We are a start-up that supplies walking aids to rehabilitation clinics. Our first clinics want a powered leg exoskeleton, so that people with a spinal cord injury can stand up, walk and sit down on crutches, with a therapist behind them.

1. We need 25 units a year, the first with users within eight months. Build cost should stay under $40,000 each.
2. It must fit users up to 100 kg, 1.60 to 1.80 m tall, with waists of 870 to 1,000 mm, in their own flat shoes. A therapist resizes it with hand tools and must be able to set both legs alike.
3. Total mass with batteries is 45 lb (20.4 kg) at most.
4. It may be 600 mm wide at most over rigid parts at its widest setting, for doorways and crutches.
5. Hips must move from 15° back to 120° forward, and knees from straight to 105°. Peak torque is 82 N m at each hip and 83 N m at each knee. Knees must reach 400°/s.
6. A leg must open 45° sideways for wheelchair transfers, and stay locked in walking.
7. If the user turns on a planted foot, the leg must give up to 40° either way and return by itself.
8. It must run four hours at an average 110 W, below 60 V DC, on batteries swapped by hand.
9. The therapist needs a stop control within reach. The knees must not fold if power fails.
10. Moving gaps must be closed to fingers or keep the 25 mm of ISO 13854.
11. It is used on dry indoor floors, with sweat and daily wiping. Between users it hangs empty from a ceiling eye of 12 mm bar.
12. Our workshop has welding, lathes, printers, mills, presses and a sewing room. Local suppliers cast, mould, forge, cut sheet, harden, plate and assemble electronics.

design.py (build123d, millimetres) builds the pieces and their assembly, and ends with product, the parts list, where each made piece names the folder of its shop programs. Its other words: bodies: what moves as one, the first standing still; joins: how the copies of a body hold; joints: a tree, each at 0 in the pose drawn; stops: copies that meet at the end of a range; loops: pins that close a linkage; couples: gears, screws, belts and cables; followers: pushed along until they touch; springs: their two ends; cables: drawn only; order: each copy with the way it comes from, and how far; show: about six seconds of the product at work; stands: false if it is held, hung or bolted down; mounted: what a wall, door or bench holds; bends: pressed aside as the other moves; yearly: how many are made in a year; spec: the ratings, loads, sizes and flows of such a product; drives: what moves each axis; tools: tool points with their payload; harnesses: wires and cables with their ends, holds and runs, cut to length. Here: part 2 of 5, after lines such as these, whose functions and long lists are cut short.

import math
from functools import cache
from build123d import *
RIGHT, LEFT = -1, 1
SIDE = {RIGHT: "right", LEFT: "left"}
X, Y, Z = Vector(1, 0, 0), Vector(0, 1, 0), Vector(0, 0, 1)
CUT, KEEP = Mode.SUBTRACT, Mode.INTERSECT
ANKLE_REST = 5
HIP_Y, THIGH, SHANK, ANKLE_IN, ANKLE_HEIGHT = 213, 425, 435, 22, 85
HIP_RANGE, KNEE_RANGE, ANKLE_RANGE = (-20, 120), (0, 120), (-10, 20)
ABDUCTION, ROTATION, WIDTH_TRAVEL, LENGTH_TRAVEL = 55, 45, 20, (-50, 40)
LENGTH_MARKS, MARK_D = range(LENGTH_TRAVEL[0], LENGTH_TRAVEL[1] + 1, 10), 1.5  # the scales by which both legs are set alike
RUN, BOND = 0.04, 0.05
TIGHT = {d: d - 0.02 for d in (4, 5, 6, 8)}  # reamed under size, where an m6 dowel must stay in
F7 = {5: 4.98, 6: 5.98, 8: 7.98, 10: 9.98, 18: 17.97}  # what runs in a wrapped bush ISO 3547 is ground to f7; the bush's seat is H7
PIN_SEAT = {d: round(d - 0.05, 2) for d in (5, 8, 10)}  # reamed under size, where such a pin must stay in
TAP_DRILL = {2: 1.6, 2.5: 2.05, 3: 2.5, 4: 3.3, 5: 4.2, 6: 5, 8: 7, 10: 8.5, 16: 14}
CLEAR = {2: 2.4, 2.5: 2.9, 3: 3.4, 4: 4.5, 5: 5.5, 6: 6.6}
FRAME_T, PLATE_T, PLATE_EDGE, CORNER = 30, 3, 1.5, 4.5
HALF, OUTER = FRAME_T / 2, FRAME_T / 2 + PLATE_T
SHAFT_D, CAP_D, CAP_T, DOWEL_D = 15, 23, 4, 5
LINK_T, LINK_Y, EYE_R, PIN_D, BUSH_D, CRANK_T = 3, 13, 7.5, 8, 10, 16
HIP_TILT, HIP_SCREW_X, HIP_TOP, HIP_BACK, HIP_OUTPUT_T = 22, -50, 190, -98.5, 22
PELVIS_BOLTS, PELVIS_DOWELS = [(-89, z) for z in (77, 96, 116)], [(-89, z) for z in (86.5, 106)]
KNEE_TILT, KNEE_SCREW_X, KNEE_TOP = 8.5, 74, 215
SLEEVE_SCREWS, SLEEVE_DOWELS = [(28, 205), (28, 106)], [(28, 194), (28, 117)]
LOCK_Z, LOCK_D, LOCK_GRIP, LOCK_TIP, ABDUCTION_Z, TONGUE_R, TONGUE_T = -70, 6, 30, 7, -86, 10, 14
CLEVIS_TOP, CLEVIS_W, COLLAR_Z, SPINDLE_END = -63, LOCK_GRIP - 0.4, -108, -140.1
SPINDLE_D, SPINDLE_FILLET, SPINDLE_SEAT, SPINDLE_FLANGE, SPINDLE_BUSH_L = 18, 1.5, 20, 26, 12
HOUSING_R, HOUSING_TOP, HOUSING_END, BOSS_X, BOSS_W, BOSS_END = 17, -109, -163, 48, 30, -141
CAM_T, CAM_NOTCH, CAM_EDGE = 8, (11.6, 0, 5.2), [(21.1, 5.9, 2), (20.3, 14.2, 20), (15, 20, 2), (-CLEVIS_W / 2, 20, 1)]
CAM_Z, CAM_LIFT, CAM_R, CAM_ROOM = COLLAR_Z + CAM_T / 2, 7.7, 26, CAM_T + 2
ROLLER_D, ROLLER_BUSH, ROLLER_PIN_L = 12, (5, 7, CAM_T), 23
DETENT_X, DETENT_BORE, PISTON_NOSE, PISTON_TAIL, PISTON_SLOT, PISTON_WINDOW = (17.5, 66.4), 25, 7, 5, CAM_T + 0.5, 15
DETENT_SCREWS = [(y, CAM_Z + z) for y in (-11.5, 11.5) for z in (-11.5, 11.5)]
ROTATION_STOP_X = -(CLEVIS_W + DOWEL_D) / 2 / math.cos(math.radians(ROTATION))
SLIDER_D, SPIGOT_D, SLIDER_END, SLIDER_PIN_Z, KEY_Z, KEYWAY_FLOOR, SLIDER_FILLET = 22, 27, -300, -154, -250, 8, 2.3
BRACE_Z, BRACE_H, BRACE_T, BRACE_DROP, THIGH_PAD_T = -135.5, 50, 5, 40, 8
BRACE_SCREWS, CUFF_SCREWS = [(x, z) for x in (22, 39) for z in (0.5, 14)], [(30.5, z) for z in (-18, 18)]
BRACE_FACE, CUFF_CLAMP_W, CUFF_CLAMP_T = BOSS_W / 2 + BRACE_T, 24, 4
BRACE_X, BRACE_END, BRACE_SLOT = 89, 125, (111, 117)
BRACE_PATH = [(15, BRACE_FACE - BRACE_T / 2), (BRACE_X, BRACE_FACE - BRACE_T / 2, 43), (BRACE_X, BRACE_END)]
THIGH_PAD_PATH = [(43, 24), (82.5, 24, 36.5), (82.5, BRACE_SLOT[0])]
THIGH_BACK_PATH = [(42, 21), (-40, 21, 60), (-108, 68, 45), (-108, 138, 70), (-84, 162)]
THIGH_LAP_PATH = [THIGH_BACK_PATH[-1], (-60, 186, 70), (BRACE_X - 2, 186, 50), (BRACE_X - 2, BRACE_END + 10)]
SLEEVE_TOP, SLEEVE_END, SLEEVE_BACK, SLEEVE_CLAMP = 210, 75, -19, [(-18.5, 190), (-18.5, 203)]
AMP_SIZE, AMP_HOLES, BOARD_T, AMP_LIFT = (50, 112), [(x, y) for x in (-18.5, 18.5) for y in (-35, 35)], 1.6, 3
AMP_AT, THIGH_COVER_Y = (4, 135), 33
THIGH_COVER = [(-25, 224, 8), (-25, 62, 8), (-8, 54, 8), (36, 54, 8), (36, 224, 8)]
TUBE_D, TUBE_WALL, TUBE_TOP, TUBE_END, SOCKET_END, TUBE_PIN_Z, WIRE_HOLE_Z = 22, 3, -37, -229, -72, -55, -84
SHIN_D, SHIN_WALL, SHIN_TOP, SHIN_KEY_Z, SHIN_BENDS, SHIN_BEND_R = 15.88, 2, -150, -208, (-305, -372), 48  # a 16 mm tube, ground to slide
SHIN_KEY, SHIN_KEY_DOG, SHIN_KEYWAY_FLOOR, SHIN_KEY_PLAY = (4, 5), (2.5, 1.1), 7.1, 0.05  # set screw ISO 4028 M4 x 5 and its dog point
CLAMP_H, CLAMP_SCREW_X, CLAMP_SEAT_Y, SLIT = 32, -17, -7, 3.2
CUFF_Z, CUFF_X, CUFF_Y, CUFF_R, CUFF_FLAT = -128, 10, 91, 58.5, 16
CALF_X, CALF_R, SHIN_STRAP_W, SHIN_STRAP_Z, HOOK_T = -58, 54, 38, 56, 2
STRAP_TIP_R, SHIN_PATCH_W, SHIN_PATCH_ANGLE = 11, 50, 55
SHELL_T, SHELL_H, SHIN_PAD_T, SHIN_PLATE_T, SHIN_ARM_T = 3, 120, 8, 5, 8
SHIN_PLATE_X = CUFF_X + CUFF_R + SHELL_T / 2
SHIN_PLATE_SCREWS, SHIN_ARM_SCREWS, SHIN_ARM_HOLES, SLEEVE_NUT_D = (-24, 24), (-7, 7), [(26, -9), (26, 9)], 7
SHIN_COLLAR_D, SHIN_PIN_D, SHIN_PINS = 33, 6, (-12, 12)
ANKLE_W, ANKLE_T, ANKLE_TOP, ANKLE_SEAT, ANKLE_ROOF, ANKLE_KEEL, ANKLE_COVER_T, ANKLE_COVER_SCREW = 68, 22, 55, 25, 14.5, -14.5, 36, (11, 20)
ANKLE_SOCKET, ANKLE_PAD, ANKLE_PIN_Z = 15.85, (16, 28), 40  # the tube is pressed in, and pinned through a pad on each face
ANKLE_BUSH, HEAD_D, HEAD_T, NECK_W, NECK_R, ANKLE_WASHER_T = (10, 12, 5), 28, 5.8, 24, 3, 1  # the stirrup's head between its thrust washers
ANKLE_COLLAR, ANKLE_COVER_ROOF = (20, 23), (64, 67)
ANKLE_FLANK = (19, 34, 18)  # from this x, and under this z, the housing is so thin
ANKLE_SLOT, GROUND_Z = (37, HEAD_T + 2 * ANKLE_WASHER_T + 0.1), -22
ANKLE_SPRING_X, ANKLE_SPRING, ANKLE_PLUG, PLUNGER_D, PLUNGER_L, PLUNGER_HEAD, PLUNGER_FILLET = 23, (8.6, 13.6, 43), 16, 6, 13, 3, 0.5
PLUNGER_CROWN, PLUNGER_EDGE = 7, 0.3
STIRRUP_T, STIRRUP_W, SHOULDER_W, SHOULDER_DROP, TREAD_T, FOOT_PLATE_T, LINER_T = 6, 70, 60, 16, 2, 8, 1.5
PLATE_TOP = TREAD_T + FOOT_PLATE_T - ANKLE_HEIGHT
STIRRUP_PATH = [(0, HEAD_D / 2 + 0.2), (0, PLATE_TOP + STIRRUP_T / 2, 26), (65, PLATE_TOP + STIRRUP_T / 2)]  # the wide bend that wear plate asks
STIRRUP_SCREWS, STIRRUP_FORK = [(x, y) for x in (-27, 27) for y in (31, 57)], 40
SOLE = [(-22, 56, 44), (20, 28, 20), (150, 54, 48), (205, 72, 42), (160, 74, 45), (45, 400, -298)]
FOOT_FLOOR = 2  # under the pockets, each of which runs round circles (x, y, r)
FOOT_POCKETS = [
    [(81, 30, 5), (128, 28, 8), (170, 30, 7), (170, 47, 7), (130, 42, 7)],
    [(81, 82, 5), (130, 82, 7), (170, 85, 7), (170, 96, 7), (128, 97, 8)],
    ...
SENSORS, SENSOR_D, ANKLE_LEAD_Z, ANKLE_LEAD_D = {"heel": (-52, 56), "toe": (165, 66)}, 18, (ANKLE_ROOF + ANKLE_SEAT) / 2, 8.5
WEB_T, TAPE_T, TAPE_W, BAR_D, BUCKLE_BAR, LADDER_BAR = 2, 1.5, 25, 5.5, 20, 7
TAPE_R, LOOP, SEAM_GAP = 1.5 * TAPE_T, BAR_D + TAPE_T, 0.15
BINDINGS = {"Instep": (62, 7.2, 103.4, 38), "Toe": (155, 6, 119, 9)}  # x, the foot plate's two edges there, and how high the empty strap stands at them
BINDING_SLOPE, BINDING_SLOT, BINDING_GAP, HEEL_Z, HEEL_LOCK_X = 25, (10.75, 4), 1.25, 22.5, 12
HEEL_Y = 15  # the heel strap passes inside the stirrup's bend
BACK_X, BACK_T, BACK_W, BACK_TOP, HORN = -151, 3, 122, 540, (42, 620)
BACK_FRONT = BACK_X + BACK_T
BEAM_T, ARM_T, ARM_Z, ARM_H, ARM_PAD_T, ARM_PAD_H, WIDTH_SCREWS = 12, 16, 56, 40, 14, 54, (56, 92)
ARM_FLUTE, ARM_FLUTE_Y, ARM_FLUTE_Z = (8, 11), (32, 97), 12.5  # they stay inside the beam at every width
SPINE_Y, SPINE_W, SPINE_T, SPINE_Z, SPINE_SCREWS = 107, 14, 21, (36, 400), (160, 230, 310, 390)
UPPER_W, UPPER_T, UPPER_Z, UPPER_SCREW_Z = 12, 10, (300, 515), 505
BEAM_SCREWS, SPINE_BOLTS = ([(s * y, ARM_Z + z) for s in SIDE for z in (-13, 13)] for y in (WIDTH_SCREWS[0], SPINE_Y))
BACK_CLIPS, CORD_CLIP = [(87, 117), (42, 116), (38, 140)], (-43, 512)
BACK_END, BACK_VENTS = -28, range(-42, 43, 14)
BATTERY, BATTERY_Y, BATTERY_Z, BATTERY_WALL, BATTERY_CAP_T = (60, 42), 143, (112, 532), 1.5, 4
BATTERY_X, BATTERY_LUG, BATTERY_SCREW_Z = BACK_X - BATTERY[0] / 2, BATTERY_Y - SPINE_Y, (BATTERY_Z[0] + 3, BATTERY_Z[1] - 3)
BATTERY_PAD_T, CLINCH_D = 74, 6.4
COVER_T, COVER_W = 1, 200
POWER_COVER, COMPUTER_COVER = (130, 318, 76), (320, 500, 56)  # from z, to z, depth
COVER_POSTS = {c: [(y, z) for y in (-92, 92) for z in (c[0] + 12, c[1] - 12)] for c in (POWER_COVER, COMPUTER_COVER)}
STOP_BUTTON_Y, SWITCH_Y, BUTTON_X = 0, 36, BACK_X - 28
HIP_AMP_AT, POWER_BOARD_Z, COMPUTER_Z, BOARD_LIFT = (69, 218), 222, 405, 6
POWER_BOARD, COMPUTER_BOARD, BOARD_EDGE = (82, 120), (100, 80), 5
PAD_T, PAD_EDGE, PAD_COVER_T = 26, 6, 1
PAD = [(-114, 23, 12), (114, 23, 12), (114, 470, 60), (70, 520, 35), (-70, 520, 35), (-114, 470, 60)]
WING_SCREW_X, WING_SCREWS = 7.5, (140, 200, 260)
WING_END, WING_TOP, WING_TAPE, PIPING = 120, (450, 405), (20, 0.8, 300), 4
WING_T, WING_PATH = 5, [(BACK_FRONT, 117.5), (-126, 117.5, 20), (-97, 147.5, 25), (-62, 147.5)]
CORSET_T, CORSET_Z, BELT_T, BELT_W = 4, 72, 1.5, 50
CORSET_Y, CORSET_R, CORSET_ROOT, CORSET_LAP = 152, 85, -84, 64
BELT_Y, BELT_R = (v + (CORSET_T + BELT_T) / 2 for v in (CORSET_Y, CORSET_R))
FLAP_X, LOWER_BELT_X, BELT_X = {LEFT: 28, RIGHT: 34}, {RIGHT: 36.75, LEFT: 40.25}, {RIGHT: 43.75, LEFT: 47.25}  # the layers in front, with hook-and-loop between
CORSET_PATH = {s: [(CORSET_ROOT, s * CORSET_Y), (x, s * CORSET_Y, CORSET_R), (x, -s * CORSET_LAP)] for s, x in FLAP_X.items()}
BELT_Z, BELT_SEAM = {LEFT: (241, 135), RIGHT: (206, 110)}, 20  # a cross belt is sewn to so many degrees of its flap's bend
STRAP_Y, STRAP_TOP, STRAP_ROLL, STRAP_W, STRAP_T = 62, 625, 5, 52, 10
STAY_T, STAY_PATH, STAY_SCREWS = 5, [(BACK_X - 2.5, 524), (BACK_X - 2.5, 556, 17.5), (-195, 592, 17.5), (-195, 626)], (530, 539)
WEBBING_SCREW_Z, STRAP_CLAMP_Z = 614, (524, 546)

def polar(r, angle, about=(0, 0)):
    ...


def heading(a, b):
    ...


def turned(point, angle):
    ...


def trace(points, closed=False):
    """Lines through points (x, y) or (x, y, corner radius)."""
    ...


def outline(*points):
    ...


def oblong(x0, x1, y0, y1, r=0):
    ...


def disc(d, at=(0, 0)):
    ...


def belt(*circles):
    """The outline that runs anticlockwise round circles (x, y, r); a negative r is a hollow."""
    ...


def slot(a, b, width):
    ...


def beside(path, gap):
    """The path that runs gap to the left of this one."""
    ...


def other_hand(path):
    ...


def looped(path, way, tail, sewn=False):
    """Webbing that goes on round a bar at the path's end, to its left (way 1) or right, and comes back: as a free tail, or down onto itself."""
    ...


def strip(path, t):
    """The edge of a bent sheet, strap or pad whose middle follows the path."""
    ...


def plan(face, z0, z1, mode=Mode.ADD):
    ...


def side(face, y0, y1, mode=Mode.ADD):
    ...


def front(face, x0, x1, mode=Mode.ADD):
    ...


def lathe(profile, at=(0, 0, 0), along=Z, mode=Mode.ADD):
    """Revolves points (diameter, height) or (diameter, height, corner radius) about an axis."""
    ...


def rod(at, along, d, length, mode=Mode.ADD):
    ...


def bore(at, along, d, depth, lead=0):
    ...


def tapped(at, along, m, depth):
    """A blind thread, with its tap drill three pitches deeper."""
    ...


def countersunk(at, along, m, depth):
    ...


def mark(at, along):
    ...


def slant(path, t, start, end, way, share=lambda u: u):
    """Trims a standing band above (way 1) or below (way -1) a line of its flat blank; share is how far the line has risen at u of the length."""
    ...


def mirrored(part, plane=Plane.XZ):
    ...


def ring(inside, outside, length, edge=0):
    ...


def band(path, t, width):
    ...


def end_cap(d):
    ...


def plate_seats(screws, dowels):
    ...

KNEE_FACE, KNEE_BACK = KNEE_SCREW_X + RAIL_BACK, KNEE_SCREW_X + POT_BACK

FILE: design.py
# ---------------------------------------------------------------- thigh
def make_clevis_spindle():
    """The abduction clevis, and under it the spindle of the thigh's rotation. The collar between them is a cam: its notch holds the
    leg straight up to 50 N m, friction included, where the hip's peak torque through the thigh brace makes 49 and its rated torque 18.
    Its flanks bring the leg back with 10 N m, and its flat back meets the stop pin either way."""
    half, d, top = HIP_OUTPUT_T / 2, F7[SPINDLE_D], COLLAR_Z + CAM_T
    with BuildPart() as clevis:
        lathe([(0, SPINDLE_END), (d - 1, SPINDLE_END), (d, SPINDLE_END + 0.5), (d, COLLAR_Z, SPINDLE_FILLET), (SPINDLE_FLANGE, COLLAR_Z), (SPINDLE_FLANGE, top), (0, top)])
        plan(outline(*other_hand(CAM_EDGE)[::-1], CAM_NOTCH, *CAM_EDGE), COLLAR_Z, CLEVIS_TOP)
        plan(disc(60) - (disc(2 * HOUSING_R) & oblong(-CLEVIS_W / 2, CLEVIS_W / 2, -half, half)), top, CLEVIS_TOP, CUT)
        side(oblong(-TONGUE_T / 2, TONGUE_T / 2, ABDUCTION_Z - TONGUE_R - 0.05, 0), -20, 20, CUT)
        bore((-20, 0, ABDUCTION_Z), X, PIN_SEAT[PIN_D], 40)
        bore((-20, 0, LOCK_Z), X, LOCK_D, 40)
        tapped((0, 0, SPINDLE_END), Z, 5, 10)
    return clevis.part


def make_spindle_cap():
    return end_cap(SPINDLE_FLANGE)


def make_rotation_housing():
    half = BOSS_W / 2
    boss = [(0, 0, HOUSING_R), (13, -half - 7, -7), (BOSS_X - 1, 1 - half, 1), (BOSS_X - 1, half - 1, 1), (13, half + 7, -7)]
    with BuildPart() as housing:
        plan(disc(2 * HOUSING_R), HOUSING_END, HOUSING_TOP)
        plan(belt(*boss), BOSS_END, HOUSING_TOP)
        plan(belt((0, 0, HOUSING_R), (ROTATION_STOP_X, 0, 5.5)), CAM_Z - half, HOUSING_TOP)
        plan(oblong(*DETENT_X, -half, half), CAM_Z - half, CAM_Z + half)
        plan(oblong(0, CAM_R, -half, half), HOUSING_TOP, HOUSING_TOP + CAM_ROOM, CUT)  # the barrel guides the piston above and below the cam
        bore((0, 0, HOUSING_TOP), -Z, SPINDLE_SEAT, 40, 1)
        bore((0, 0, HOUSING_END), Z, SPIGOT_D, SPINDLE_END + 1.1 - HOUSING_END, 0.5)
        bore((DETENT_X[1], 0, CAM_Z), -X, DETENT_BORE, DETENT_X[1] - 15)
        for y, z in DETENT_SCREWS:
            tapped((DETENT_X[1], y, z), -X, 3, 10)
        bore((ROTATION_STOP_X, 0, HOUSING_TOP), -Z, TIGHT[DOWEL_D], half)
        bore((-20, 0, SLIDER_PIN_Z), X, TIGHT[DOWEL_D], 40)
        for x, z in BRACE_SCREWS:
            for s in SIDE:
                tapped((x, s * half, BRACE_Z + z), -s * Y, 5, 10)
    return housing.part


def make_detent_piston():
    """A fork for the roller, whose pin is the origin. It slides on MoS2 grease in the housing's hard anodised barrel."""
    d = DETENT_BORE - 2 * RUN
    with BuildPart() as piston:
        lathe([(0, -PISTON_NOSE), (d - 1, -PISTON_NOSE), (d, 0.5 - PISTON_NOSE), (d, PISTON_TAIL - 0.3), (d - 0.6, PISTON_TAIL), (0, PISTON_TAIL)])
        side(oblong(-PISTON_SLOT / 2, PISTON_SLOT / 2, -PISTON_NOSE, -0.5), -d, d, CUT)
        plan(oblong(-PISTON_SLOT / 2, PISTON_SLOT / 2, -PISTON_WINDOW / 2, PISTON_WINDOW / 2, 2.6), -PISTON_NOSE, PISTON_TAIL, CUT)
        bore((-d / 2, 0, 0), X, PIN_SEAT[ROLLER_BUSH[0]], d)
    return piston.part


def make_detent_roller():
    return ring(ROLLER_BUSH[1], ROLLER_D, CAM_T, 0.3)


def make_detent_cover():
    with BuildPart() as cover:
        front(oblong(-BOSS_W / 2, BOSS_W / 2, CAM_Z - BOSS_W / 2, CAM_Z + BOSS_W / 2, 1), DETENT_X[1], DETENT_X[1] + PLATE_T)
        for y, z in DETENT_SCREWS:
            bore((DETENT_X[1], y, z), X, CLEAR[3], PLATE_T)
    return cover.part


SLIDER_MARKS = [(0, (RUN - SLIDER_D) / 2, SLEEVE_TOP - THIGH - v) for v in LENGTH_MARKS[1:]]  # the shortest setting is the stop; no dot lies in the fillet


def make_thigh_slider():
    """Its shoulder is all fillet: walking bends it to 90 MPa there, and the peak torque to 160."""
    d, top = SLIDER_D - RUN, HOUSING_END + 17
    with BuildPart() as slider:
        lathe([(13, SLIDER_END), (d - 2, SLIDER_END), (d, SLIDER_END + 1), (d, HOUSING_END, SLIDER_FILLET), (SPIGOT_D + 0.05, HOUSING_END), (SPIGOT_D + 0.05, top - 0.5), (SPIGOT_D - 1, top), (13, top)])
        side(slot((0, KEY_Z - LENGTH_TRAVEL[1] + 0.05), (0, KEY_Z - LENGTH_TRAVEL[0] - 0.05), 5.1), KEYWAY_FLOOR, 12, CUT)  # keyway, whose ends stop the travel
        bore((-20, 0, SLIDER_PIN_Z), X, DOWEL_D, 40)
        for spot in SLIDER_MARKS:
            mark(spot, Y)
    return slider.part


@cache
def make_thigh_sleeve_right():
    """Clamps the slider, and is pinned between the knee's side plates."""
    rib = lambda z: 22 / math.cos(math.radians(KNEE_TILT)) + z * math.tan(math.radians(KNEE_TILT))
    edge = [turned((KNEE_BACK - 0.2, z), -KNEE_TILT) for z in (100, KNEE_TOP - 0.3)]
    with BuildPart() as sleeve:
        side(outline((-25, SLEEVE_TOP, 3), (-25, 184, 3), (SLEEVE_BACK, 177, 8), (SLEEVE_BACK, SLEEVE_END, 3), (20, SLEEVE_END, 6), *edge, (36, SLEEVE_TOP)), -HALF, HALF)
        for z0, z1 in ((105, 165), (175, 204)):
            side(outline((14.5, z0, CORNER), (rib(z0), z0, CORNER), (rib(z1), z1, CORNER), (14.5, z1, CORNER)), -HALF, HALF - 2, CUT)
        side(belt((19, 84, CORNER), (32, 91, CORNER), (19, 91, CORNER)), -HALF, HALF - 2, CUT)
        side(outline(*[turned(p, -KNEE_TILT) for p in ((25, 124, CORNER), (50, 124), (50, 187), (25, 187, CORNER))]), -HALF, HALF, CUT)
        bore((0, 0, SLEEVE_TOP), -Z, SLIDER_D, SLEEVE_TOP, 0.5)
        front(slot((0, 183), (0, 220), 3.6), -30, -5, CUT)
        for x, z in SLEEVE_CLAMP:
            bore((x, HALF, z), -Y, 9, 5)
            bore((x, HALF, z), -Y, CLEAR[5], HALF)
            bore((x, 0, z), -Y, 5, HALF)
        bore((0, HALF, THIGH + KEY_Z), -Y, 5, 8)
        plate_seats([turned(p, -KNEE_TILT) for p in SLEEVE_SCREWS], [turned(p, -KNEE_TILT) for p in SLEEVE_DOWELS])
        for x, z in AMP_HOLES:
            tapped((AMP_AT[0] + x, -HALF, AMP_AT[1] + z), Y, 3, 8.5)
    return sleeve.part


def make_thigh_sleeve_left():
    return mirrored(make_thigh_sleeve_right())


@cache
def make_thigh_cover_left():
    """The flat box over the knee's amplifier, held by two of the board's screws."""
    rim, board = OUTER + 0.3, HALF + AMP_LIFT + BOARD_T
    with BuildPart() as cover:
        side(outline(*THIGH_COVER), rim, THIGH_COVER_Y)
        chamfer(cover.edges().group_by(Axis.Y)[-1], 1.2)
        side(outline(*beside([THIGH_COVER[-1], *THIGH_COVER, THIGH_COVER[0]], 2)[1:-1]), rim, THIGH_COVER_Y - 2, CUT)
        for x, z in AMP_HOLES[1:3]:
            rod((AMP_AT[0] + x, board, AMP_AT[1] + z), Y, 6.5, THIGH_COVER_Y - board)
            bore((AMP_AT[0] + x, board, AMP_AT[1] + z), Y, CLEAR[3], 20)
        side(oblong(30, 40, 202, 219), rim, THIGH_COVER_Y - 2, CUT)  # leads from the motor
        side(oblong(-16, 28, 50, 64), rim, THIGH_COVER_Y - 2, CUT)  # cables from hip and foot
    return cover.part


def make_thigh_cover_right():
    return mirrored(make_thigh_cover_left())


def thigh_band(path, t, heights, width=BRACE_H, step=(0.3, 0.9)):
    """A band that steps from one height to the other in a gentle S, over this part of its length."""
    def share(u):
        return math.sin(math.pi / 2 * min(max((u - step[0]) / (step[1] - step[0]), 0), 1)) ** 2
    with BuildPart() as part:
        plan(strip(path, t), -2 * BRACE_H, BRACE_H)
        for way in (-1, 1):
            slant(path, t, *(z + way * width / 2 for z in heights), way, share)
    return part.part


def thigh_front_path():
    """The strap goes on behind the brace's end, out through its slot, and back over itself."""
    bar, lap = (BRACE_T + WEB_T) / 2, (HOOK_T + WEB_T) / 2
    half = [(lap, BRACE_END + 8, 10), (bar, BRACE_END + 1.5, 10), (bar, BRACE_SLOT[1] - 3, 3)]
    return [*THIGH_LAP_PATH[:-1], *[(BRACE_X + k * x, y, r) for k in (-1, 1) for x, y, r in half[::-k]], *beside(THIGH_LAP_PATH, 2 * lap)[-2::-1]]


THIGH_STRAP_PATH = THIGH_BACK_PATH[:-1] + thigh_front_path()[1:]
TONGUE_PATH = beside([(13, THIGH_BACK_PATH[0][1]), THIGH_BACK_PATH[1], polar(51, heading(*THIGH_BACK_PATH[1:3]), THIGH_BACK_PATH[1])], WEB_T)


@cache
def make_thigh_brace_right():
    """The hip's peak torque bends it to 190 MPa. Its end is the eye of the thigh strap."""
    low, high, faces = -BRACE_DROP - BRACE_H / 2, BRACE_H / 2 - BRACE_DROP, (BRACE_X - BRACE_T / 2, BRACE_X + BRACE_T / 2)
    with BuildPart() as brace:
        add(thigh_band(BRACE_PATH, BRACE_T, (0, -BRACE_DROP)))
        front(oblong(BRACE_SLOT[0] - 7, BRACE_END, low - 6, high + 6, 4), *faces)
        front(oblong(*BRACE_SLOT, low - 1.5, high + 1.5, 1.5), *faces, CUT)
        for x, z in BRACE_SCREWS:
            countersunk((x, BRACE_FACE, z), -Y, 5, BRACE_T)
        for x, z in CUFF_SCREWS:
            bore((x, BRACE_FACE, z), -Y, 4, BRACE_T)
    return brace.part


def make_thigh_brace_left():
    return mirrored(make_thigh_brace_right())


@cache
def make_thigh_pad_right():
    return thigh_band(THIGH_PAD_PATH, THIGH_PAD_T, (0, -BRACE_DROP), BRACE_H + 4, (0.17, 0.98))


def make_thigh_pad_left():
    return mirrored(make_thigh_pad_right())


@cache
def make_thigh_tongue_right():
    """Sewn on the strap's back, it holds the empty cuff open; it carries no pull."""
    return band(TONGUE_PATH, WEB_T, BRACE_H)


def make_thigh_tongue_left():
    return mirrored(make_thigh_tongue_right())


@cache
def make_thigh_strap_right():
    """Drawn for a thigh of 600 mm, with 205 mm of hook-and-loop shut. A thigh of 660 leaves 145 mm, which holds 500 N;
    the hip's peak torque pulls the strap with 265 N."""
    with BuildPart() as strap:
        add(thigh_band(THIGH_BACK_PATH, WEB_T, (0, -BRACE_DROP), step=(0.45, 1)))
        plan(strip(thigh_front_path(), WEB_T), -BRACE_DROP - BRACE_H / 2, BRACE_H / 2 - BRACE_DROP)
        for x, z in CUFF_SCREWS:
            bore((x, BRACE_FACE, z), Y, CLEAR[4], WEB_T)
    return strap.part


def make_thigh_strap_left():
    return mirrored(make_thigh_strap_right())


def make_cuff_clamp():
    """Pinches the thigh strap on the brace over its whole width, with a screw either side of the line of pull."""
    x, y = CUFF_SCREWS[0][0], BRACE_FACE + WEB_T
    with BuildPart() as clamp:
        side(oblong(x - CUFF_CLAMP_W / 2, x + CUFF_CLAMP_W / 2, -BRACE_H / 2, BRACE_H / 2, 3), y, y + CUFF_CLAMP_T)
        for _, z in CUFF_SCREWS:
            countersunk((x, y + CUFF_CLAMP_T, z), -Y, 4, CUFF_CLAMP_T)
    return clamp.part


# ---------------------------------------------------------------- shank
SHIN_PATH = [(0, SHIN_TOP), (0, SHIN_BENDS[0], SHIN_BEND_R), (ANKLE_IN, SHIN_BENDS[1], SHIN_BEND_R), (ANKLE_IN, ANKLE_SEAT - SHANK)]
SHIN_KEYWAY = [(0, SHIN_KEY_Z + LENGTH_TRAVEL[0] + SHIN_KEY_PLAY), (0, SHIN_KEY_Z + LENGTH_TRAVEL[1] - SHIN_KEY_PLAY)]
SHIN_MARKS = [(0, -SHIN_D / 2, TUBE_END - CLAMP_H / 2 + v) for v in LENGTH_MARKS]


def cuff_path(gap, back):
    """Round the front of the shin, gap outside the middle of the shell, from and to x = back."""
    r = CUFF_R + gap
    return [(back, CUFF_Y - r), (CUFF_X + r, CUFF_Y - r, r - CUFF_FLAT), (CUFF_X + r, CUFF_Y + r, r - CUFF_FLAT), (back, CUFF_Y + r)]


SHELL_PATH, SHIN_PAD_PATH = cuff_path(0, 14), cuff_path(-(SHELL_T + SHIN_PAD_T) / 2, 2)
SHIN_UNDER, SHIN_HOOK_PATH, SHIN_OVER = (cuff_path((SHELL_T + WEB_T + k * (WEB_T + HOOK_T)) / 2, SHELL_PATH[0][0]) for k in range(3))
SHIN_STRAP_PATH = [*SHIN_UNDER[:3], (CALF_X, SHIN_UNDER[3][1], CALF_R), (CALF_X, SHIN_OVER[0][1], CALF_R), *SHIN_OVER[1:]]


def make_shank_outer_tube():
    """A closed tube from the shin arm down: when the wearer pivots, it takes the foot's twist up to the thigh's detent."""
    with BuildPart() as tube:
        plan(disc(TUBE_D) - disc(TUBE_D - 2 * TUBE_WALL), TUBE_END, TUBE_TOP)
        bore((0, 0, SHIN_KEY_Z), Y, SHIN_KEY[0], 12)
        bore((0, -12, TUBE_PIN_Z), Y, 4, 24)
        for z in SHIN_PINS:
            bore((0, -TUBE_D / 2, CUFF_Z + z), Y, SHIN_PIN_D + 2 * BOND, TUBE_D / 2)  # the shin arm's pins bed in its adhesive
        side(slot((0, WIRE_HOLE_Z - 9), (0, WIRE_HOLE_Z + 3), 8), -12, 0, CUT)  # the foot's lead
    return tube.part


def make_shank_inner_tube():
    """Hardened and tempered, it bears 250 N m; the whole weight on one forefoot asks 165."""
    with BuildPart() as tube:
        sweep(Plane.XY.offset(SHIN_TOP) * (disc(SHIN_D) - disc(SHIN_D - 2 * SHIN_WALL)), Plane.YZ * Wire(trace(SHIN_PATH)))
        side(slot(*SHIN_KEYWAY, SHIN_KEY_DOG[0] + 2 * SHIN_KEY_PLAY), SHIN_KEYWAY_FLOOR, 12, CUT)  # keyway, whose ends stop the travel
        bore((0, ANKLE_IN - 10, ANKLE_PIN_Z - SHANK), Y, SHIN_PIN_D + 0.1, 20)  # two short pins leave the bore free for the foot's lead
        bore((0, 0, SHIN_TOP), -Z, 11, 3, 2.2)  # a funnel for the foot's lead
        for spot in SHIN_MARKS:
            mark(spot, Y)
    return tube.part


def make_shank_clamp():
    """A collar with a slit lug behind, drawn shut on each tube by an M5 screw from -y."""
    with BuildPart() as clamp:
        plan(belt((0, 0, 14), (-15, 16, -6), (-20, 7, 3), (-20, -7, 3), (-15, -16, -6)), -CLAMP_H / 2, CLAMP_H / 2)
        plan(oblong(-30, 0, -SLIT / 2, SLIT / 2), -CLAMP_H, CLAMP_H, CUT)
        for z in (-CLAMP_H / 4, CLAMP_H / 4):
            bore((CLAMP_SCREW_X, CLAMP_SEAT_Y, z), -Y, 9, 10)
            bore((CLAMP_SCREW_X, 0, z), -Y, CLEAR[5], 10)
            bore((CLAMP_SCREW_X, 0, z), Y, 5, 12)
        bore((0, 0, CLAMP_H / 2), -Z, TUBE_D + 0.02, CLAMP_H / 2, 0.5)
        bore((0, 0, -CLAMP_H / 2), Z, SHIN_D + 0.03, CLAMP_H, 0.5)
    return clamp.part


def make_shin_arm():
    """Reaches from the shank tube round to the front of the shin. Its closed collar is bonded and pinned to the tube."""
    x, end = SHIN_PLATE_X + SHIN_PLATE_T, CUFF_Y + 14
    face = x + SHIN_ARM_T
    with BuildPart() as arm:
        plan(belt((0, 0, SHIN_COLLAR_D / 2), (22, -12, -8), (face - 53, 49, 53), (face - 1, end - 1, 1), (x + 1, end - 1, 1), (x - 42, 51, -42), (18.5, 17, -8)), -22, 22)
        for way in (-1, 1):
            side(outline((18, way * 22), (54, way * 10, 40), (100, way * 10), (100, way * 30), (18, way * 30)), -20, 120, CUT)
        bore((0, 0, 22), -Z, TUBE_D + BOND, 44, 0.5)
        for z in SHIN_PINS:
            bore((0, -SHIN_COLLAR_D / 2, z), Y, TIGHT[SHIN_PIN_D], SHIN_COLLAR_D / 2)
        for hole_x, z in SHIN_ARM_HOLES:
            bore((hole_x, -10, z), Y, 7, 22)
        for y in SHIN_ARM_SCREWS:
            countersunk((face, CUFF_Y + y, 0), -X, 4, SHIN_ARM_T)
    return arm.part


def make_shin_plate():
    with BuildPart() as plate:
        front(oblong(CUFF_Y - 15, CUFF_Y + 15, -34, 34, 3), SHIN_PLATE_X, SHIN_PLATE_X + SHIN_PLATE_T)
        for y in SHIN_ARM_SCREWS:
            bore((SHIN_PLATE_X, CUFF_Y + y, 0), X, 4, SHIN_PLATE_T)
        for z in SHIN_PLATE_SCREWS:
            bore((SHIN_PLATE_X, CUFF_Y, z), X, SLEEVE_NUT_D + 0.5, SHIN_PLATE_T)
    return plate.part


def make_shin_shell():
    with BuildPart() as shell:
        add(band(SHELL_PATH, SHELL_T, SHELL_H))
        for z in SHIN_PLATE_SCREWS:
            bore((SHIN_PLATE_X, CUFF_Y, z), -X, SLEEVE_NUT_D + 0.5, SHELL_T)
    return shell.part


def make_shin_pad():
    return band(SHIN_PAD_PATH, SHIN_PAD_T, 160)


def round_ended(path, t):
    x, y, half = *path[-1], SHIN_STRAP_W / 2
    with BuildPart() as strap:
        add(band(path, t, SHIN_STRAP_W))
        side(oblong(x, x + STRAP_TIP_R, -half, half) - oblong(x, x + SHIN_STRAP_W, -half, half, STRAP_TIP_R), y - t / 2, y + t / 2, CUT)
    return strap.part


def shin_patch():
    """On the shell's flank, from the cuff's middle line."""
    (x, y), (front_x, _, r) = cuff_path((SHELL_T + HOOK_T) / 2, 20)[:2]
    reach = r * math.tan(math.radians(SHIN_PATCH_ANGLE / 2))
    corner = (front_x - r + reach, y - CUFF_Y, r)
    return band([(x, y - CUFF_Y), corner, polar(reach + 0.5, SHIN_PATCH_ANGLE, corner)], HOOK_T, SHIN_PATCH_W)


def make_shin_strap():
    """Fast to the shell, round the calf, and 200 mm over itself on hook-and-loop; a calf of 450 mm still leaves 100."""
    return round_ended(SHIN_STRAP_PATH, WEB_T)


# ---------------------------------------------------------------- ankle and foot
def shoulder_height(x, angle):
    """Of the stirrup's shoulder at x in the housing, with the foot at this angle."""
    return (x * math.sin(math.radians(angle)) - SHOULDER_DROP) / math.cos(math.radians(angle))


def plunger_seat(x, angle=ANKLE_REST):
    return shoulder_height(x, angle) + PLUNGER_CROWN * (1 / math.cos(math.radians(angle)) - 1) + PLUNGER_L


def make_ankle_housing():
    """A double-action ankle. Both plungers sit on their seats at the rest angle, so their preloads don't cancel;
    at the ends of the range the stirrup's shoulders lie flat on the two faces underneath."""
    x, half, (heel, toe), pad, thick = ANKLE_W / 2, ANKLE_T / 2, ANKLE_RANGE, ANKLE_PAD[0] / 2, ANKLE_PAD[1]
    keel = [((ANKLE_KEEL * math.cos(math.radians(a)) + SHOULDER_DROP) / math.sin(math.radians(a)), ANKLE_KEEL, 6) for a in ANKLE_RANGE]
    with BuildPart() as housing:
        side(outline((-x, ANKLE_TOP, 2), (-x, shoulder_height(-x, heel)), *keel, (x, shoulder_height(x, toe)), (x, ANKLE_TOP, 2)), -half, half)
        side(outline((-pad, ANKLE_TOP), (-pad, ANKLE_PIN_Z - pad, 6), (pad, ANKLE_PIN_Z - pad, 6), (pad, ANKLE_TOP)), -thick / 2, thick / 2)
        plan(oblong(*extent(ANKLE_SLOT), 3.1), -20, ANKLE_ROOF, CUT)
        bore((0, -half, 0), Y, PIN_SEAT[ANKLE_BUSH[0]], ANKLE_T)
        bore((0, 0, ANKLE_TOP), -Z, ANKLE_SOCKET, ANKLE_TOP - ANKLE_SEAT, 0.5)
        bore((0, -thick / 2, ANKLE_PIN_Z), Y, TIGHT[SHIN_PIN_D], thick)
        bore((0, 0, ANKLE_SEAT), -Z, 12, 8)
        bore((0, -half, ANKLE_LEAD_Z), Y, ANKLE_LEAD_D, ANKLE_T)
        for s in SIDE:
            for k in SIDE:
                side(oblong(s * ANKLE_FLANK[0], s * ANKLE_W, -40, ANKLE_FLANK[1], 6.5), k * ANKLE_FLANK[2] / 2, k * half, CUT)
            top = (s * ANKLE_SPRING_X, 0, ANKLE_TOP)
            bore(top, -Z, TAP_DRILL[ANKLE_PLUG], ANKLE_TOP - plunger_seat(top[0]))
            bore((top[0], 0, plunger_seat(top[0])), -Z, PLUNGER_D, 2 * PLUNGER_L, PLUNGER_FILLET)
            bore(top, -Z, ANKLE_PLUG, 19)
            tapped((s * ANKLE_COVER_SCREW[0], s * half, ANKLE_COVER_SCREW[1]), -s * Y, 3, 6)
    return housing.part


def make_ankle_washer():
    """Lines a cheek of the housing, and takes the foot's sideways moment; its square top keeps it from turning."""
    r = HEAD_D / 2
    with BuildPart() as washer:
        side(belt((0, 0, r), (r - 1, ANKLE_ROOF - 1.2, 1), (1 - r, ANKLE_ROOF - 1.2, 1)), 0, ANKLE_WASHER_T)
        bore((0, 0, 0), Y, ANKLE_BUSH[0] + 0.2, ANKLE_WASHER_T)
    return washer.part


def make_ankle_plunger():
    """Its origin is under its head. Its crowned tip slides on the stirrup's greased shoulder at every step."""
    r, head, centre = (PLUNGER_D - RUN) / 2, ANKLE_SPRING[1] / 2, PLUNGER_CROWN - PLUNGER_L
    with BuildPart() as plunger:
        with BuildSketch(Plane.XZ) as profile:
            add(outline((0, -PLUNGER_L), (r, -PLUNGER_L), (r, 0, PLUNGER_FILLET), (head, 0), (head, PLUNGER_HEAD), (0, PLUNGER_HEAD)))
            add(disc(2 * PLUNGER_CROWN, (0, centre)) + oblong(0, head, centre, PLUNGER_HEAD), mode=KEEP)
            fillet(profile.vertices().sort_by(Axis.Y)[1], PLUNGER_EDGE)
        revolve(axis=Axis.Z)
    return plunger.part


def make_ankle_spring():
    """Each presses with 230 N: the foot stays at rest up to 5.3 N m, three times what a limp, shod foot asks.
    Every step works it, so it is coiled of valve spring wire and shot-peened."""
    return ring(*ANKLE_SPRING)


def make_ankle_cover():
    """One of two like halves, which close round the pinned tube."""
    shape, x, half = [(16, -34, 8), (43, 22, 22), (34, ANKLE_COVER_ROOF[1], 17)], ANKLE_W / 2 + 0.2, ANKLE_COVER_T / 2
    spot = (ANKLE_COVER_SCREW[0], half, ANKLE_COVER_SCREW[1])
    with BuildPart() as cover:
        side(outline(*shape, *[(-x, z, r) for x, z, r in shape[::-1]]), 0.1, half)
        fillet(cover.edges().group_by(Axis.Y)[-1], 4)
        side(outline((-x, -40), (x, -40), (x, ANKLE_TOP, 2), (22, ANKLE_COVER_ROOF[0]), (-22, ANKLE_COVER_ROOF[0]), (-x, ANKLE_TOP, 2)), 0, half - 2.5, CUT)
        side(oblong(-50, 50, -40, 12), 0, 13, CUT)
        bore((0, 0, ANKLE_TOP), Z, ANKLE_COLLAR[1] + 0.1, 15)
        rod(spot, -Y, 8, half - ANKLE_T / 2)
        countersunk(spot, -Y, 3, half)
        rod((0, half, ANKLE_PIN_Z), -Y, 10, half - ANKLE_PAD[1] / 2 - 0.2)  # keeps the tube's pin in
    return cover.part


def make_ankle_collar():
    """Lines the cover's mouth round the bend of the tube; the cover's halves close over its shoulder."""
    (inside, d), roof, top = ANKLE_COLLAR, ANKLE_COVER_ROOF[0], ANKLE_COVER_ROOF[1] + 1
    with BuildPart() as collar:
        lathe([(inside, ANKLE_TOP), (d + 2, ANKLE_TOP), (d + 2, roof), (d, roof), (d, top - 0.3), (d - 0.6, top), (inside, top)])
    return collar.part

def stirrup_blank():
    x, neck = STIRRUP_W / 2, NECK_W / 2
    edge = [(x, -90), (x, -56, 10), (SHOULDER_W / 2, -SHOULDER_DROP, 0.5), (neck + NECK_R, -SHOULDER_DROP), (neck, NECK_R / 2 - SHOULDER_DROP), (neck, 0)]
    with BuildPart() as stirrup:
        front(strip(STIRRUP_PATH, STIRRUP_T), -x, x)
        side(outline(*edge, *[(-p[0], *p[1:]) for p in edge[::-1]]) + disc(HEAD_D), -10, 80, KEEP)
        for s in SIDE:  # the neck's roots are sunk into the shoulders, which stay flat for the plungers
            side(disc(2 * NECK_R, (s * (neck + NECK_R), NECK_R / 2 - SHOULDER_DROP)), -10, 10, CUT)
        plan(oblong(-19, 19, STIRRUP_FORK, 80, 8), PLATE_TOP, PLATE_TOP + STIRRUP_T, CUT)
        bore((0, -5, 0), Y, ANKLE_BUSH[1], 10)
        for sx, sy in STIRRUP_SCREWS:
            bore((sx, sy, PLATE_TOP), Z, 5, STIRRUP_T)
    return stirrup.part


def make_stirrup():
    """Of the 720 MPa that the steel bears, the whole weight on one forefoot asks 280 in the bend, and on the sole's edge 400 in the neck.
    Its head is ground on both faces for the thrust washers."""
    with BuildPart() as stirrup:
        add(stirrup_blank())
        for s in SIDE:
            side(oblong(-STIRRUP_W, STIRRUP_W, GROUND_Z, HEAD_D), s * HEAD_T / 2, s * STIRRUP_T, CUT)
    return stirrup.part


def binding_slots():
    """(x, y, the way out of the sole) of each slot in the foot plate that a strap is looped through."""
    return [(x, y - out * BINDING_SLOT[0], out) for x, *edges, _ in BINDINGS.values() for y, out in zip(edges, (-1, 1))]


def sole_layer(t):
    """A soft layer, notched for the straps."""
    with BuildPart() as layer:
        plan(belt(*SOLE), -t / 2, t / 2)
        for x, y, out in binding_slots():
            plan(oblong(x - TAPE_W / 2 - 1, x + TAPE_W / 2 + 1, *sorted((y - 2 * out, y + 20 * out)), 1), -t, t, CUT)
    return layer.part


@cache
def make_foot_plate_right():
    """Solid from the stirrup to the instep; the pockets widen as the moment falls. The whole weight on the forefoot bends it to 130 MPa."""
    with BuildPart() as plate:
        plan(belt(*SOLE), -FOOT_PLATE_T / 2, FOOT_PLATE_T / 2)
        for x, y in STIRRUP_SCREWS:
            countersunk((x, y, -FOOT_PLATE_T / 2), Z, 5, FOOT_PLATE_T)
        for x, y, _ in binding_slots():
            plan(slot((x - TAPE_W / 2, y), (x + TAPE_W / 2, y), BINDING_SLOT[1]), -FOOT_PLATE_T, FOOT_PLATE_T, CUT)
        for pocket in FOOT_POCKETS:
            plan(belt(*pocket), FOOT_FLOOR - FOOT_PLATE_T / 2, FOOT_PLATE_T, CUT)
    return plate.part


def make_foot_plate_left():
    return mirrored(make_foot_plate_right())


def make_tread():
    return sole_layer(TREAD_T)


def make_sole_liner():
    with BuildPart() as liner:
        add(sole_layer(LINER_T))
        plan(oblong(-STIRRUP_W / 2 - 1, STIRRUP_W / 2 + 1, -10, STIRRUP_PATH[1][2], 1), -LINER_T, LINER_T, CUT)
    return liner.part


def make_midsole():
    """Fills the sole round the stirrup, the two sensors and their leads."""
    with BuildPart() as sole:
        add(sole_layer(STIRRUP_T))
        plan(oblong(-STIRRUP_W / 2 - 7, STIRRUP_W / 2 + 7, -10, 70, 1) - oblong(-18, 18, STIRRUP_FORK + 1, 80, 7), -5, 5, CUT)
        for x, y in SENSORS.values():
            plan(disc(SENSOR_D + 1, (x, y)), -5, 5, CUT)
            plan(slot((math.copysign(STIRRUP_W / 2, x), y), (x, y), 5), -5, 5, CUT)
    return sole.part


def binding(name):
    """Half a binding, from the foot plate's edge inward and from its top up: its path, and the height of the buckle.
    It is sewn in a loop round the plate's edge, and threaded through its half of the buckle."""
    _, y0, y1, rise = BINDINGS[name]
    knee, inner, low = (-BINDING_GAP, rise), BINDING_SLOT[0] - BINDING_SLOT[1] / 2 + BINDING_GAP, -FOOT_PLATE_T - BINDING_GAP
    run, lift = polar(1, BINDING_SLOPE)
    reach = ((y1 - y0) / 2 - BUCKLE_BAR + BINDING_GAP + LOOP / 2 * lift) / run
    seam = (inner, rise + ((inner + BINDING_GAP) * lift - TAPE_T - SEAM_GAP) / run)
    path = [polar(14, BINDING_SLOPE, seam), (*seam, 3), (inner, low, TAPE_R), (knee[0], low, TAPE_R), (*knee, 5), polar(reach + LOOP / 2, BINDING_SLOPE, knee)]
    return path, rise + reach * lift + LOOP / 2 * run


TOE_PATH = looped(binding("Toe")[0], 1, 52)
INSTEP_PATH = [*looped(binding("Instep")[0], 1, 30)[:-1], beside(binding("Instep")[0], LOOP)[-2], (-BINDING_GAP - LOOP, 4)]


def make_instep_strap():
    """Drawn pulled tight; the pair lets out from 170 to 285 mm over the shoe."""
    return band(INSTEP_PATH, TAPE_T, TAPE_W)


def make_toe_strap():
    """Drawn pulled tight; the pair lets out from 130 to 190 mm over the shoe."""
    return band(TOE_PATH, TAPE_T, TAPE_W)


def diagonal(edge, s=RIGHT):
    """The path and the plane of a strap that ties the instep and toe straps together along one edge (0 outer, 1 inner) of the foot."""
    inward, (u, z) = 1 - 2 * edge, polar(TAPE_T, BINDING_SLOPE + 90, polar(13, BINDING_SLOPE, (-BINDING_GAP, PLATE_TOP)))
    a, b = (Vector(x, -s * (edges[edge] + inward * u), z + rise) for x, *edges, rise in BINDINGS.values())
    normal = Vector(0, *polar(1, 90 - s * inward * BINDING_SLOPE))
    fall = (b - a).dot(normal)
    ahead = b - a - normal * fall
    return [(-12, 0), (20, 0, 20), (ahead.length - 24, fall, 20), (ahead.length + 12, fall)], Plane(a, x_dir=ahead, z_dir=ahead.cross(normal))


def make_diagonal_strap_outer():
    return band(diagonal(0)[0], TAPE_T, 15)


def make_diagonal_strap_inner():
    return band(diagonal(1)[0], TAPE_T, 15)


HEEL_END, HEEL_SIDES = BINDINGS["Instep"][0] + TAPE_W / 2, [y + k * (TAPE_T - BINDING_GAP) for y, k in zip(BINDINGS["Instep"][1:3], (1, -1))]
HEEL_PATH = looped([(HEEL_END, HEEL_SIDES[0]), (HEEL_END - TAPE_W - 1, HEEL_SIDES[0], 4), (STIRRUP_W / 2 + 2, HEEL_Y, 8), *[(-66, y, 44) for y in (HEEL_Y, HEEL_SIDES[1])],
                    (HEEL_LOCK_X - LADDER_BAR + LOOP / 2, HEEL_SIDES[1])], 1, 95)
HEEL_TAB_PATH = looped([(HEEL_END, HEEL_SIDES[1]), (HEEL_LOCK_X + LADDER_BAR - LOOP / 2, HEEL_SIDES[1])], -1, 30, sewn=True)


def make_heel_strap():
    return band(HEEL_PATH, TAPE_T, TAPE_W)


def make_heel_tab():
    return band(HEEL_TAB_PATH, TAPE_T, TAPE_W)


# ---------------------------------------------------------------- torso
def strap_plane(s):
    """A shoulder strap's plane: x forward, y up, leaning out toward the waist."""
    return Pos(0, s * STRAP_Y, STRAP_TOP) * Rot(s * STRAP_ROLL, 0, 0) * Pos(0, 0, -STRAP_TOP) * Plane.XZ.location


def on_back(y, z, lift=0):
    """A place on the rear of the back plate, seen from behind: x to the right, y up, z toward the viewer."""
    return Plane((BACK_X - lift, y, z), x_dir=-Y, z_dir=-X).location


def corner_holes(size):
    return [(sx * (size[0] / 2 - BOARD_EDGE), sy * (size[1] / 2 - BOARD_EDGE)) for sx in (-1, 1) for sy in (-1, 1)]


TORSO_BOARDS = [("Servo amplifier", s * HIP_AMP_AT[0], HIP_AMP_AT[1], AMP_LIFT, AMP_HOLES) for s in SIDE] + [
    ("Power board", 0, POWER_BOARD_Z, BOARD_LIFT, corner_holes(POWER_BOARD)), ("Computer board", 0, COMPUTER_Z, BOARD_LIFT, corner_holes(COMPUTER_BOARD))]


def make_back_plate():
    edge = [(58, BACK_END, 5), (58, 22, 8), (BACK_W, 22, 6), (BACK_W, 410, 20), (113, 436, 20), (113, 519, 4), (BACK_W, 519, 4), (BACK_W, BACK_TOP, 4),
            (84, BACK_TOP, 10), (HORN[0] + 10, HORN[1] + 10, 8), (HORN[0] - 10, HORN[1] + 10, 8), (20, 530, 12)]
    windows = [(-48, 48, 36, 76), (-24, 24, 100, 300), (-78, 78, 310, 336), (-36, 36, 346, 456), (-76, 76, 470, 496)]
    windows += [(*sorted((s * a, s * b)), z0, z1) for s in SIDE for a, b, z0, z1 in ((64, 96, 36, 76), (50, 78, 125, 168), (46, 84, 264, 300), (54, 92, 345, 462))]
    stays = [(strap_plane(s) * Pos(0, z)).position for s in SIDE for z in STAY_SCREWS]
    holes = [((p.Y, p.Z), CLEAR[4]) for p in stays] + [(p, CLEAR[4]) for posts in COVER_POSTS.values() for p in posts] + [((y - dy, z + dz), 3) for _, y, z, _, spots in TORSO_BOARDS for dy, dz in spots]
    holes += [(CORD_CLIP, 3)] + [(p, CLEAR[5]) for p in SPINE_BOLTS]
    for s in SIDE:
        holes += [((s * HORN[0], HORN[1]), 9), *[((s * y, z), 3) for y, z in BACK_CLIPS], *[((s * SPINE_Y, z), CLEAR[4]) for z in SPINE_SCREWS], *[((s * SPINE_Y, z), d) for z, d in zip(BATTERY_SCREW_Z, (CLEAR[5], CLINCH_D))]]
    with BuildPart() as plate:
        front(outline(*edge, *[(-y, z, r) for y, z, r in edge[::-1]]), BACK_X, BACK_FRONT)
        for window in windows:
            front(oblong(*window, 10), BACK_X, BACK_FRONT, CUT)
        for y in BACK_VENTS:
            front(slot((y, BACK_END + 9), (y, 16), 7), BACK_X, BACK_FRONT, CUT)
        for (y, z), d in holes:
            bore((BACK_X, y, z), X, d, BACK_T)
        for y, z in BEAM_SCREWS + [(s * SPINE_Y, UPPER_SCREW_Z) for s in SIDE]:
            countersunk((BACK_FRONT, y, z), -X, 3, BACK_T)
    return plate.part


def make_spine_rail():
    """Stiffens the back plate, and takes a hip's torque from the pelvis beam to the harness: 110 MPa at the peak.
    Where the moment is great its threads are blind, and leave its front whole."""
    z0, z1 = SPINE_Z
    with BuildPart() as rail:
        side(outline((0, z0), (SPINE_T, z0, 3), (SPINE_T, 125, 50), (9, z1, 3), (0, z1)), -SPINE_W / 2, SPINE_W / 2)
        for _, z in SPINE_BOLTS[:2]:
            tapped((0, 0, z), X, 5, 12)
        tapped((0, 0, BATTERY_SCREW_Z[0]), X, 5, 7)
        for z in SPINE_SCREWS[:2]:
            tapped((0, 0, z), X, 4, 10.5)
        for z in SPINE_SCREWS[2:]:
            bore((0, 0, z), X, 4, SPINE_T)
        for z in WING_SCREWS:
            bore((WING_SCREW_X, -SPINE_W / 2, z), Y, 4, SPINE_W)
    return rail.part


def make_upper_rail():
    """Carries the spine rail on up to the shoulder straps, behind the back plate."""
    with BuildPart() as rail:
        front(oblong(-UPPER_W / 2, UPPER_W / 2, *UPPER_Z, 3), -UPPER_T, 0)
        for z in SPINE_SCREWS[2:]:
            bore((0, 0, z), -X, CLEAR[4], UPPER_T)
        bore((0, 0, UPPER_SCREW_Z), -X, 3, UPPER_T)
    return rail.part


def make_pelvis_beam():
    """A channel across the back, in which the two pelvis arms slide to set the hip width."""
    floor, half = BACK_X - BEAM_T, ARM_H / 2
    with BuildPart() as beam:
        front(oblong(-BACK_W, BACK_W, ARM_Z - half - 6, ARM_Z + half + 6, 3), floor - 8, BACK_X)
        front(oblong(-130, 130, ARM_Z - half, ARM_Z + half), floor - 8, floor, CUT)
        for y0, y1 in ((-84, -64), (-48, 48), (64, 84)):
            front(oblong(y0, y1, ARM_Z - 18, ARM_Z + 18, 7), floor + 3, BACK_X, CUT)
        for y, z in BEAM_SCREWS:
            bore((floor, y, z), X, 3, BEAM_T)
        for y, z in SPINE_BOLTS:
            bore((floor, y, z), X, CLEAR[5], BEAM_T)
            bore((floor, y, z), X, 9.5, 5.5)
        for y in WIDTH_SCREWS:
            for s in SIDE:
                bore((floor, s * y, ARM_Z), X, 6, BEAM_T)
    return beam.part


@cache
def make_pelvis_arm_left():
    face, back, pad = BACK_X - BEAM_T, BACK_X - BEAM_T - ARM_T, HIP_Y - OUTER
    with BuildPart() as arm:
        plan(outline((back, 24, 2), (face, 24, 2), (face, 148, 10), (-142, pad - ARM_PAD_T, 10), (-100, pad - ARM_PAD_T, 3), (-100, pad), (-151, pad, 16), (back, 153, 22)), ARM_Z - ARM_PAD_H / 2, ARM_Z + ARM_PAD_H / 2)
        for k in (-1, 1):
            plan(oblong(back, -136, 0, pad), ARM_Z + k * (ARM_H / 2 - RUN), ARM_Z + k * ARM_PAD_H, CUT)
        front(slot((WIDTH_SCREWS[0] - WIDTH_TRAVEL + 0.3, ARM_Z), (WIDTH_SCREWS[1] + WIDTH_TRAVEL - 0.3, ARM_Z), CLEAR[6]), back, face, CUT)
        for k in SIDE:
            front(slot(*[(y, ARM_Z + k * ARM_FLUTE_Z) for y in ARM_FLUTE_Y], ARM_FLUTE[0]), back, back + ARM_FLUTE[1], CUT)
        for holes, d in ((PELVIS_BOLTS, CLEAR[6]), (PELVIS_DOWELS, 6.02)):
            for x, z in [turned(p, HIP_TILT) for p in holes]:
                bore((x, pad, z), -Y, d, ARM_PAD_T)
    return arm.part


def make_pelvis_arm_right():
    return mirrored(make_pelvis_arm_left())


def battery_section(inset):
    return oblong(inset - BATTERY[0] / 2, BATTERY[0] / 2 - inset, inset - BATTERY[1] / 2, BATTERY[1] / 2 - inset)


def make_battery_case():
    with BuildPart() as case:
        plan(battery_section(0) - battery_section(BATTERY_WALL), *BATTERY_Z)
    return case.part


def battery_cap(lead):
    """Plugs the end of the case at z = 0, with a lug toward +y that screws to the back plate."""
    x, y = BATTERY[0] / 2, BATTERY[1] / 2
    with BuildPart() as cap:
        plan(battery_section(0), -BATTERY_CAP_T, 0)
        chamfer(cap.edges().group_by(Axis.Z)[0], 1)
        plan(battery_section(BATTERY_WALL + 0.1) - battery_section(BATTERY_WALL + 2.5), 0, 7)
        front(outline((10, -BATTERY_CAP_T), (BATTERY_LUG + 7, -BATTERY_CAP_T, 3), (BATTERY_LUG + 7, 10, 3), (y + 0.2, 10), (y + 0.2, 0), (10, 0)), x - 8, x)
        plan(outline((2 - x, y - 2), (x - 4, y - 2), (x - 4, y + 11), (x - 16, y + 5), (2 - x, y)), -BATTERY_CAP_T, 0)  # gusset
        bore((x, BATTERY_LUG, 3), -X, CLEAR[5], 8)
        if lead:
            bore((-10, 0, 0), -Z, 12, BATTERY_CAP_T)
    return cap.part


def make_battery_pad():
    """Fills the case over the cells, and keeps them from shaking."""
    with BuildPart() as pad:
        plan(oblong(-24, 24, -14, 14, 3), 0, BATTERY_PAD_T)
    return pad.part


def make_battery_foot_right():
    return battery_cap(True)


def make_battery_foot_left():
    return mirrored(battery_cap(True))


def make_battery_lid_left():
    return battery_cap(False)


def make_battery_lid_right():
    return mirrored(battery_cap(False))


def tray(cover, openings):
    """A folded cover, open toward the back plate; openings are (z of the wall, outline seen from above)."""
    (z0, z1, depth), t = cover, COVER_T
    x, y, r = BACK_X - depth + t / 2, COVER_W / 2, 1.5 * t
    with BuildPart() as part:
        plan(strip([(BACK_X - 0.5, t / 2 - y), (x, t / 2 - y, r), (x, y - t / 2, r), (BACK_X - 0.5, y - t / 2)], t), z0 + 2 * t, z1 - 2 * t)
        side(strip([(BACK_X - 0.5, z0 + t / 2), (x, z0 + t / 2, r), (x, z1 - t / 2, r), (BACK_X - 0.5, z1 - t / 2)], t), 2 * t - y, y - 2 * t)
        for py, pz in COVER_POSTS[cover]:
            bore((x - t, py, pz), X, CLEAR[4], 2 * t)
        for z, face in openings:
            plan(face, z - t, z + t, CUT)
    return part.part


def cable_notch(y0, y1, depth):
    return oblong(BACK_X - depth, BACK_X + 10, y0, y1, 5)


def make_power_cover():
    return tray(POWER_COVER, [(POWER_COVER[0], cable_notch(-80, 80, 20)), (POWER_COVER[1], cable_notch(-20, 20, 36))])


def make_computer_cover():
    z0, z1, _ = COMPUTER_COVER
    return tray(COMPUTER_COVER, [(z0, cable_notch(-20, 20, 36)), (z1, cable_notch(-46, -30, 20)), (z1, disc(16.2, (BUTTON_X, STOP_BUTTON_Y))), (z1, disc(15, (BUTTON_X, SWITCH_Y)))])


def make_strap_stay():
    with BuildPart() as stay:
        add(band(STAY_PATH, STAY_T, 20))
        for z in STAY_SCREWS:
            bore((BACK_X, z, 0), -X, CLEAR[4], STAY_T)
        bore((BACK_X, WEBBING_SCREW_Z, 0), -X, 4, 60)
    return stay.part


def make_strap_clamp():
    """The nut plate of the stay, which clamps the shoulder strap to the back plate."""
    x = BACK_FRONT + WEB_T
    with BuildPart() as clamp:
        front(oblong(*STRAP_CLAMP_Z, -STRAP_W / 2, STRAP_W / 2, 4), x, x + STAY_T)
        for z in STAY_SCREWS:
            bore((x, z, 0), X, 4, STAY_T)
    return clamp.part


# ---------------------------------------------------------------- harness
@cache
def pad_body(grow):
    with BuildPart() as pad:
        front(outline(*beside([PAD[-1], *PAD, PAD[0]], -grow)[1:-1]), BACK_FRONT, BACK_FRONT + PAD_T + grow)
        fillet(pad.edges().group_by(Axis.X)[-1], PAD_EDGE + grow)
    return pad.part


def make_back_pad():
    with BuildPart() as pad:
        add(pad_body(0))
        for s in SIDE:  # rebates for the spine rails
            front(oblong(s * (SPINE_Y - SPINE_W / 2 - 0.5), s * 130, 0, SPINE_Z[1] + 8, 7), BACK_FRONT, BACK_FRONT + SPINE_T, CUT)
    return pad.part


def wing_holes():
    for z in WING_SCREWS:
        bore((BACK_FRONT + WING_SCREW_X, -BACK_W, z), Y, CLEAR[4], 2 * BACK_W)


def make_back_pad_cover():
    with BuildPart() as cover:
        add(pad_body(PAD_COVER_T))
        add(pad_body(0), mode=CUT)
        wing_holes()
    return cover.part


def make_side_wing_left():
    with BuildPart() as wing:
        plan(strip(WING_PATH, WING_T), WING_END, WING_TOP[0] + 10)
        slant(WING_PATH, WING_T, *WING_TOP, 1)
        wing_holes()
    return wing.part


def make_side_wing_right():
    return mirrored(make_side_wing_left())


def wing_piping(s):
    """Along the wing's top and down its front."""
    path = WING_PATH if s == LEFT else other_hand(WING_PATH)
    x, y = path[-1]
    with BuildPart() as piping:
        plan(strip(path, WING_T), WING_TOP[1] - 10, WING_TOP[0] + 10)
        slant(path, WING_T, *WING_TOP, -1)
        slant(path, WING_T, *(z + PIPING for z in WING_TOP), 1)
        side(outline((x, WING_END), (x + PIPING, WING_END), (x + PIPING, WING_TOP[1] + PIPING - 0.5, PIPING - 1), (x, WING_TOP[1] + PIPING - 0.5)), y - WING_T / 2, y + WING_T / 2)
    return piping.part


def pad_piping():
    """Round the pad's shoulders, from wing to wing."""
    z, x = WING_TOP[0] + PIPING, BACK_FRONT + PAD_T - PAD_EDGE
    with BuildPart() as piping:
        front(strip(beside([PAD[1][:2], *PAD[2:], PAD[0][:2]], -PAD_COVER_T - PIPING / 2), PIPING) & oblong(-2 * BACK_W, 2 * BACK_W, z, BACK_TOP), x - WING_T, x)
    return piping.part


def corset_flap(s):
    with BuildPart() as flap:
        plan(strip(CORSET_PATH[s], CORSET_T), CORSET_Z, 330)
        slant(CORSET_PATH[s], CORSET_T, 320, 220, 1)
    return flap.part


def make_corset_flap_left():
    return corset_flap(LEFT)


def make_corset_flap_right():
    return corset_flap(RIGHT)


def belt_path(s):
    root = FLAP_X[s] - CORSET_R
    corner = root + BELT_R * math.tan(math.radians(BELT_SEAM / 2))
    y = BELT_Y - (BELT_X[s] - corner) * math.tan(math.radians(BELT_SEAM))
    return [(root - 1, s * BELT_Y), (corner, s * BELT_Y, BELT_R), (BELT_X[s], s * y, BELT_R), (BELT_X[s], -s * CORSET_LAP)]


BELT_PATH = {s: belt_path(s) for s in SIDE}


def cross_belt(s):
    with BuildPart() as part:
        plan(strip(BELT_PATH[s], BELT_T), CORSET_Z, 290)
        for way in (-1, 1):
            slant(BELT_PATH[s], BELT_T, *(z + way * BELT_W / 2 for z in BELT_Z[s]), way)
    return part.part


def make_cross_belt_left():
    return cross_belt(LEFT)


def make_cross_belt_right():
    return cross_belt(RIGHT)
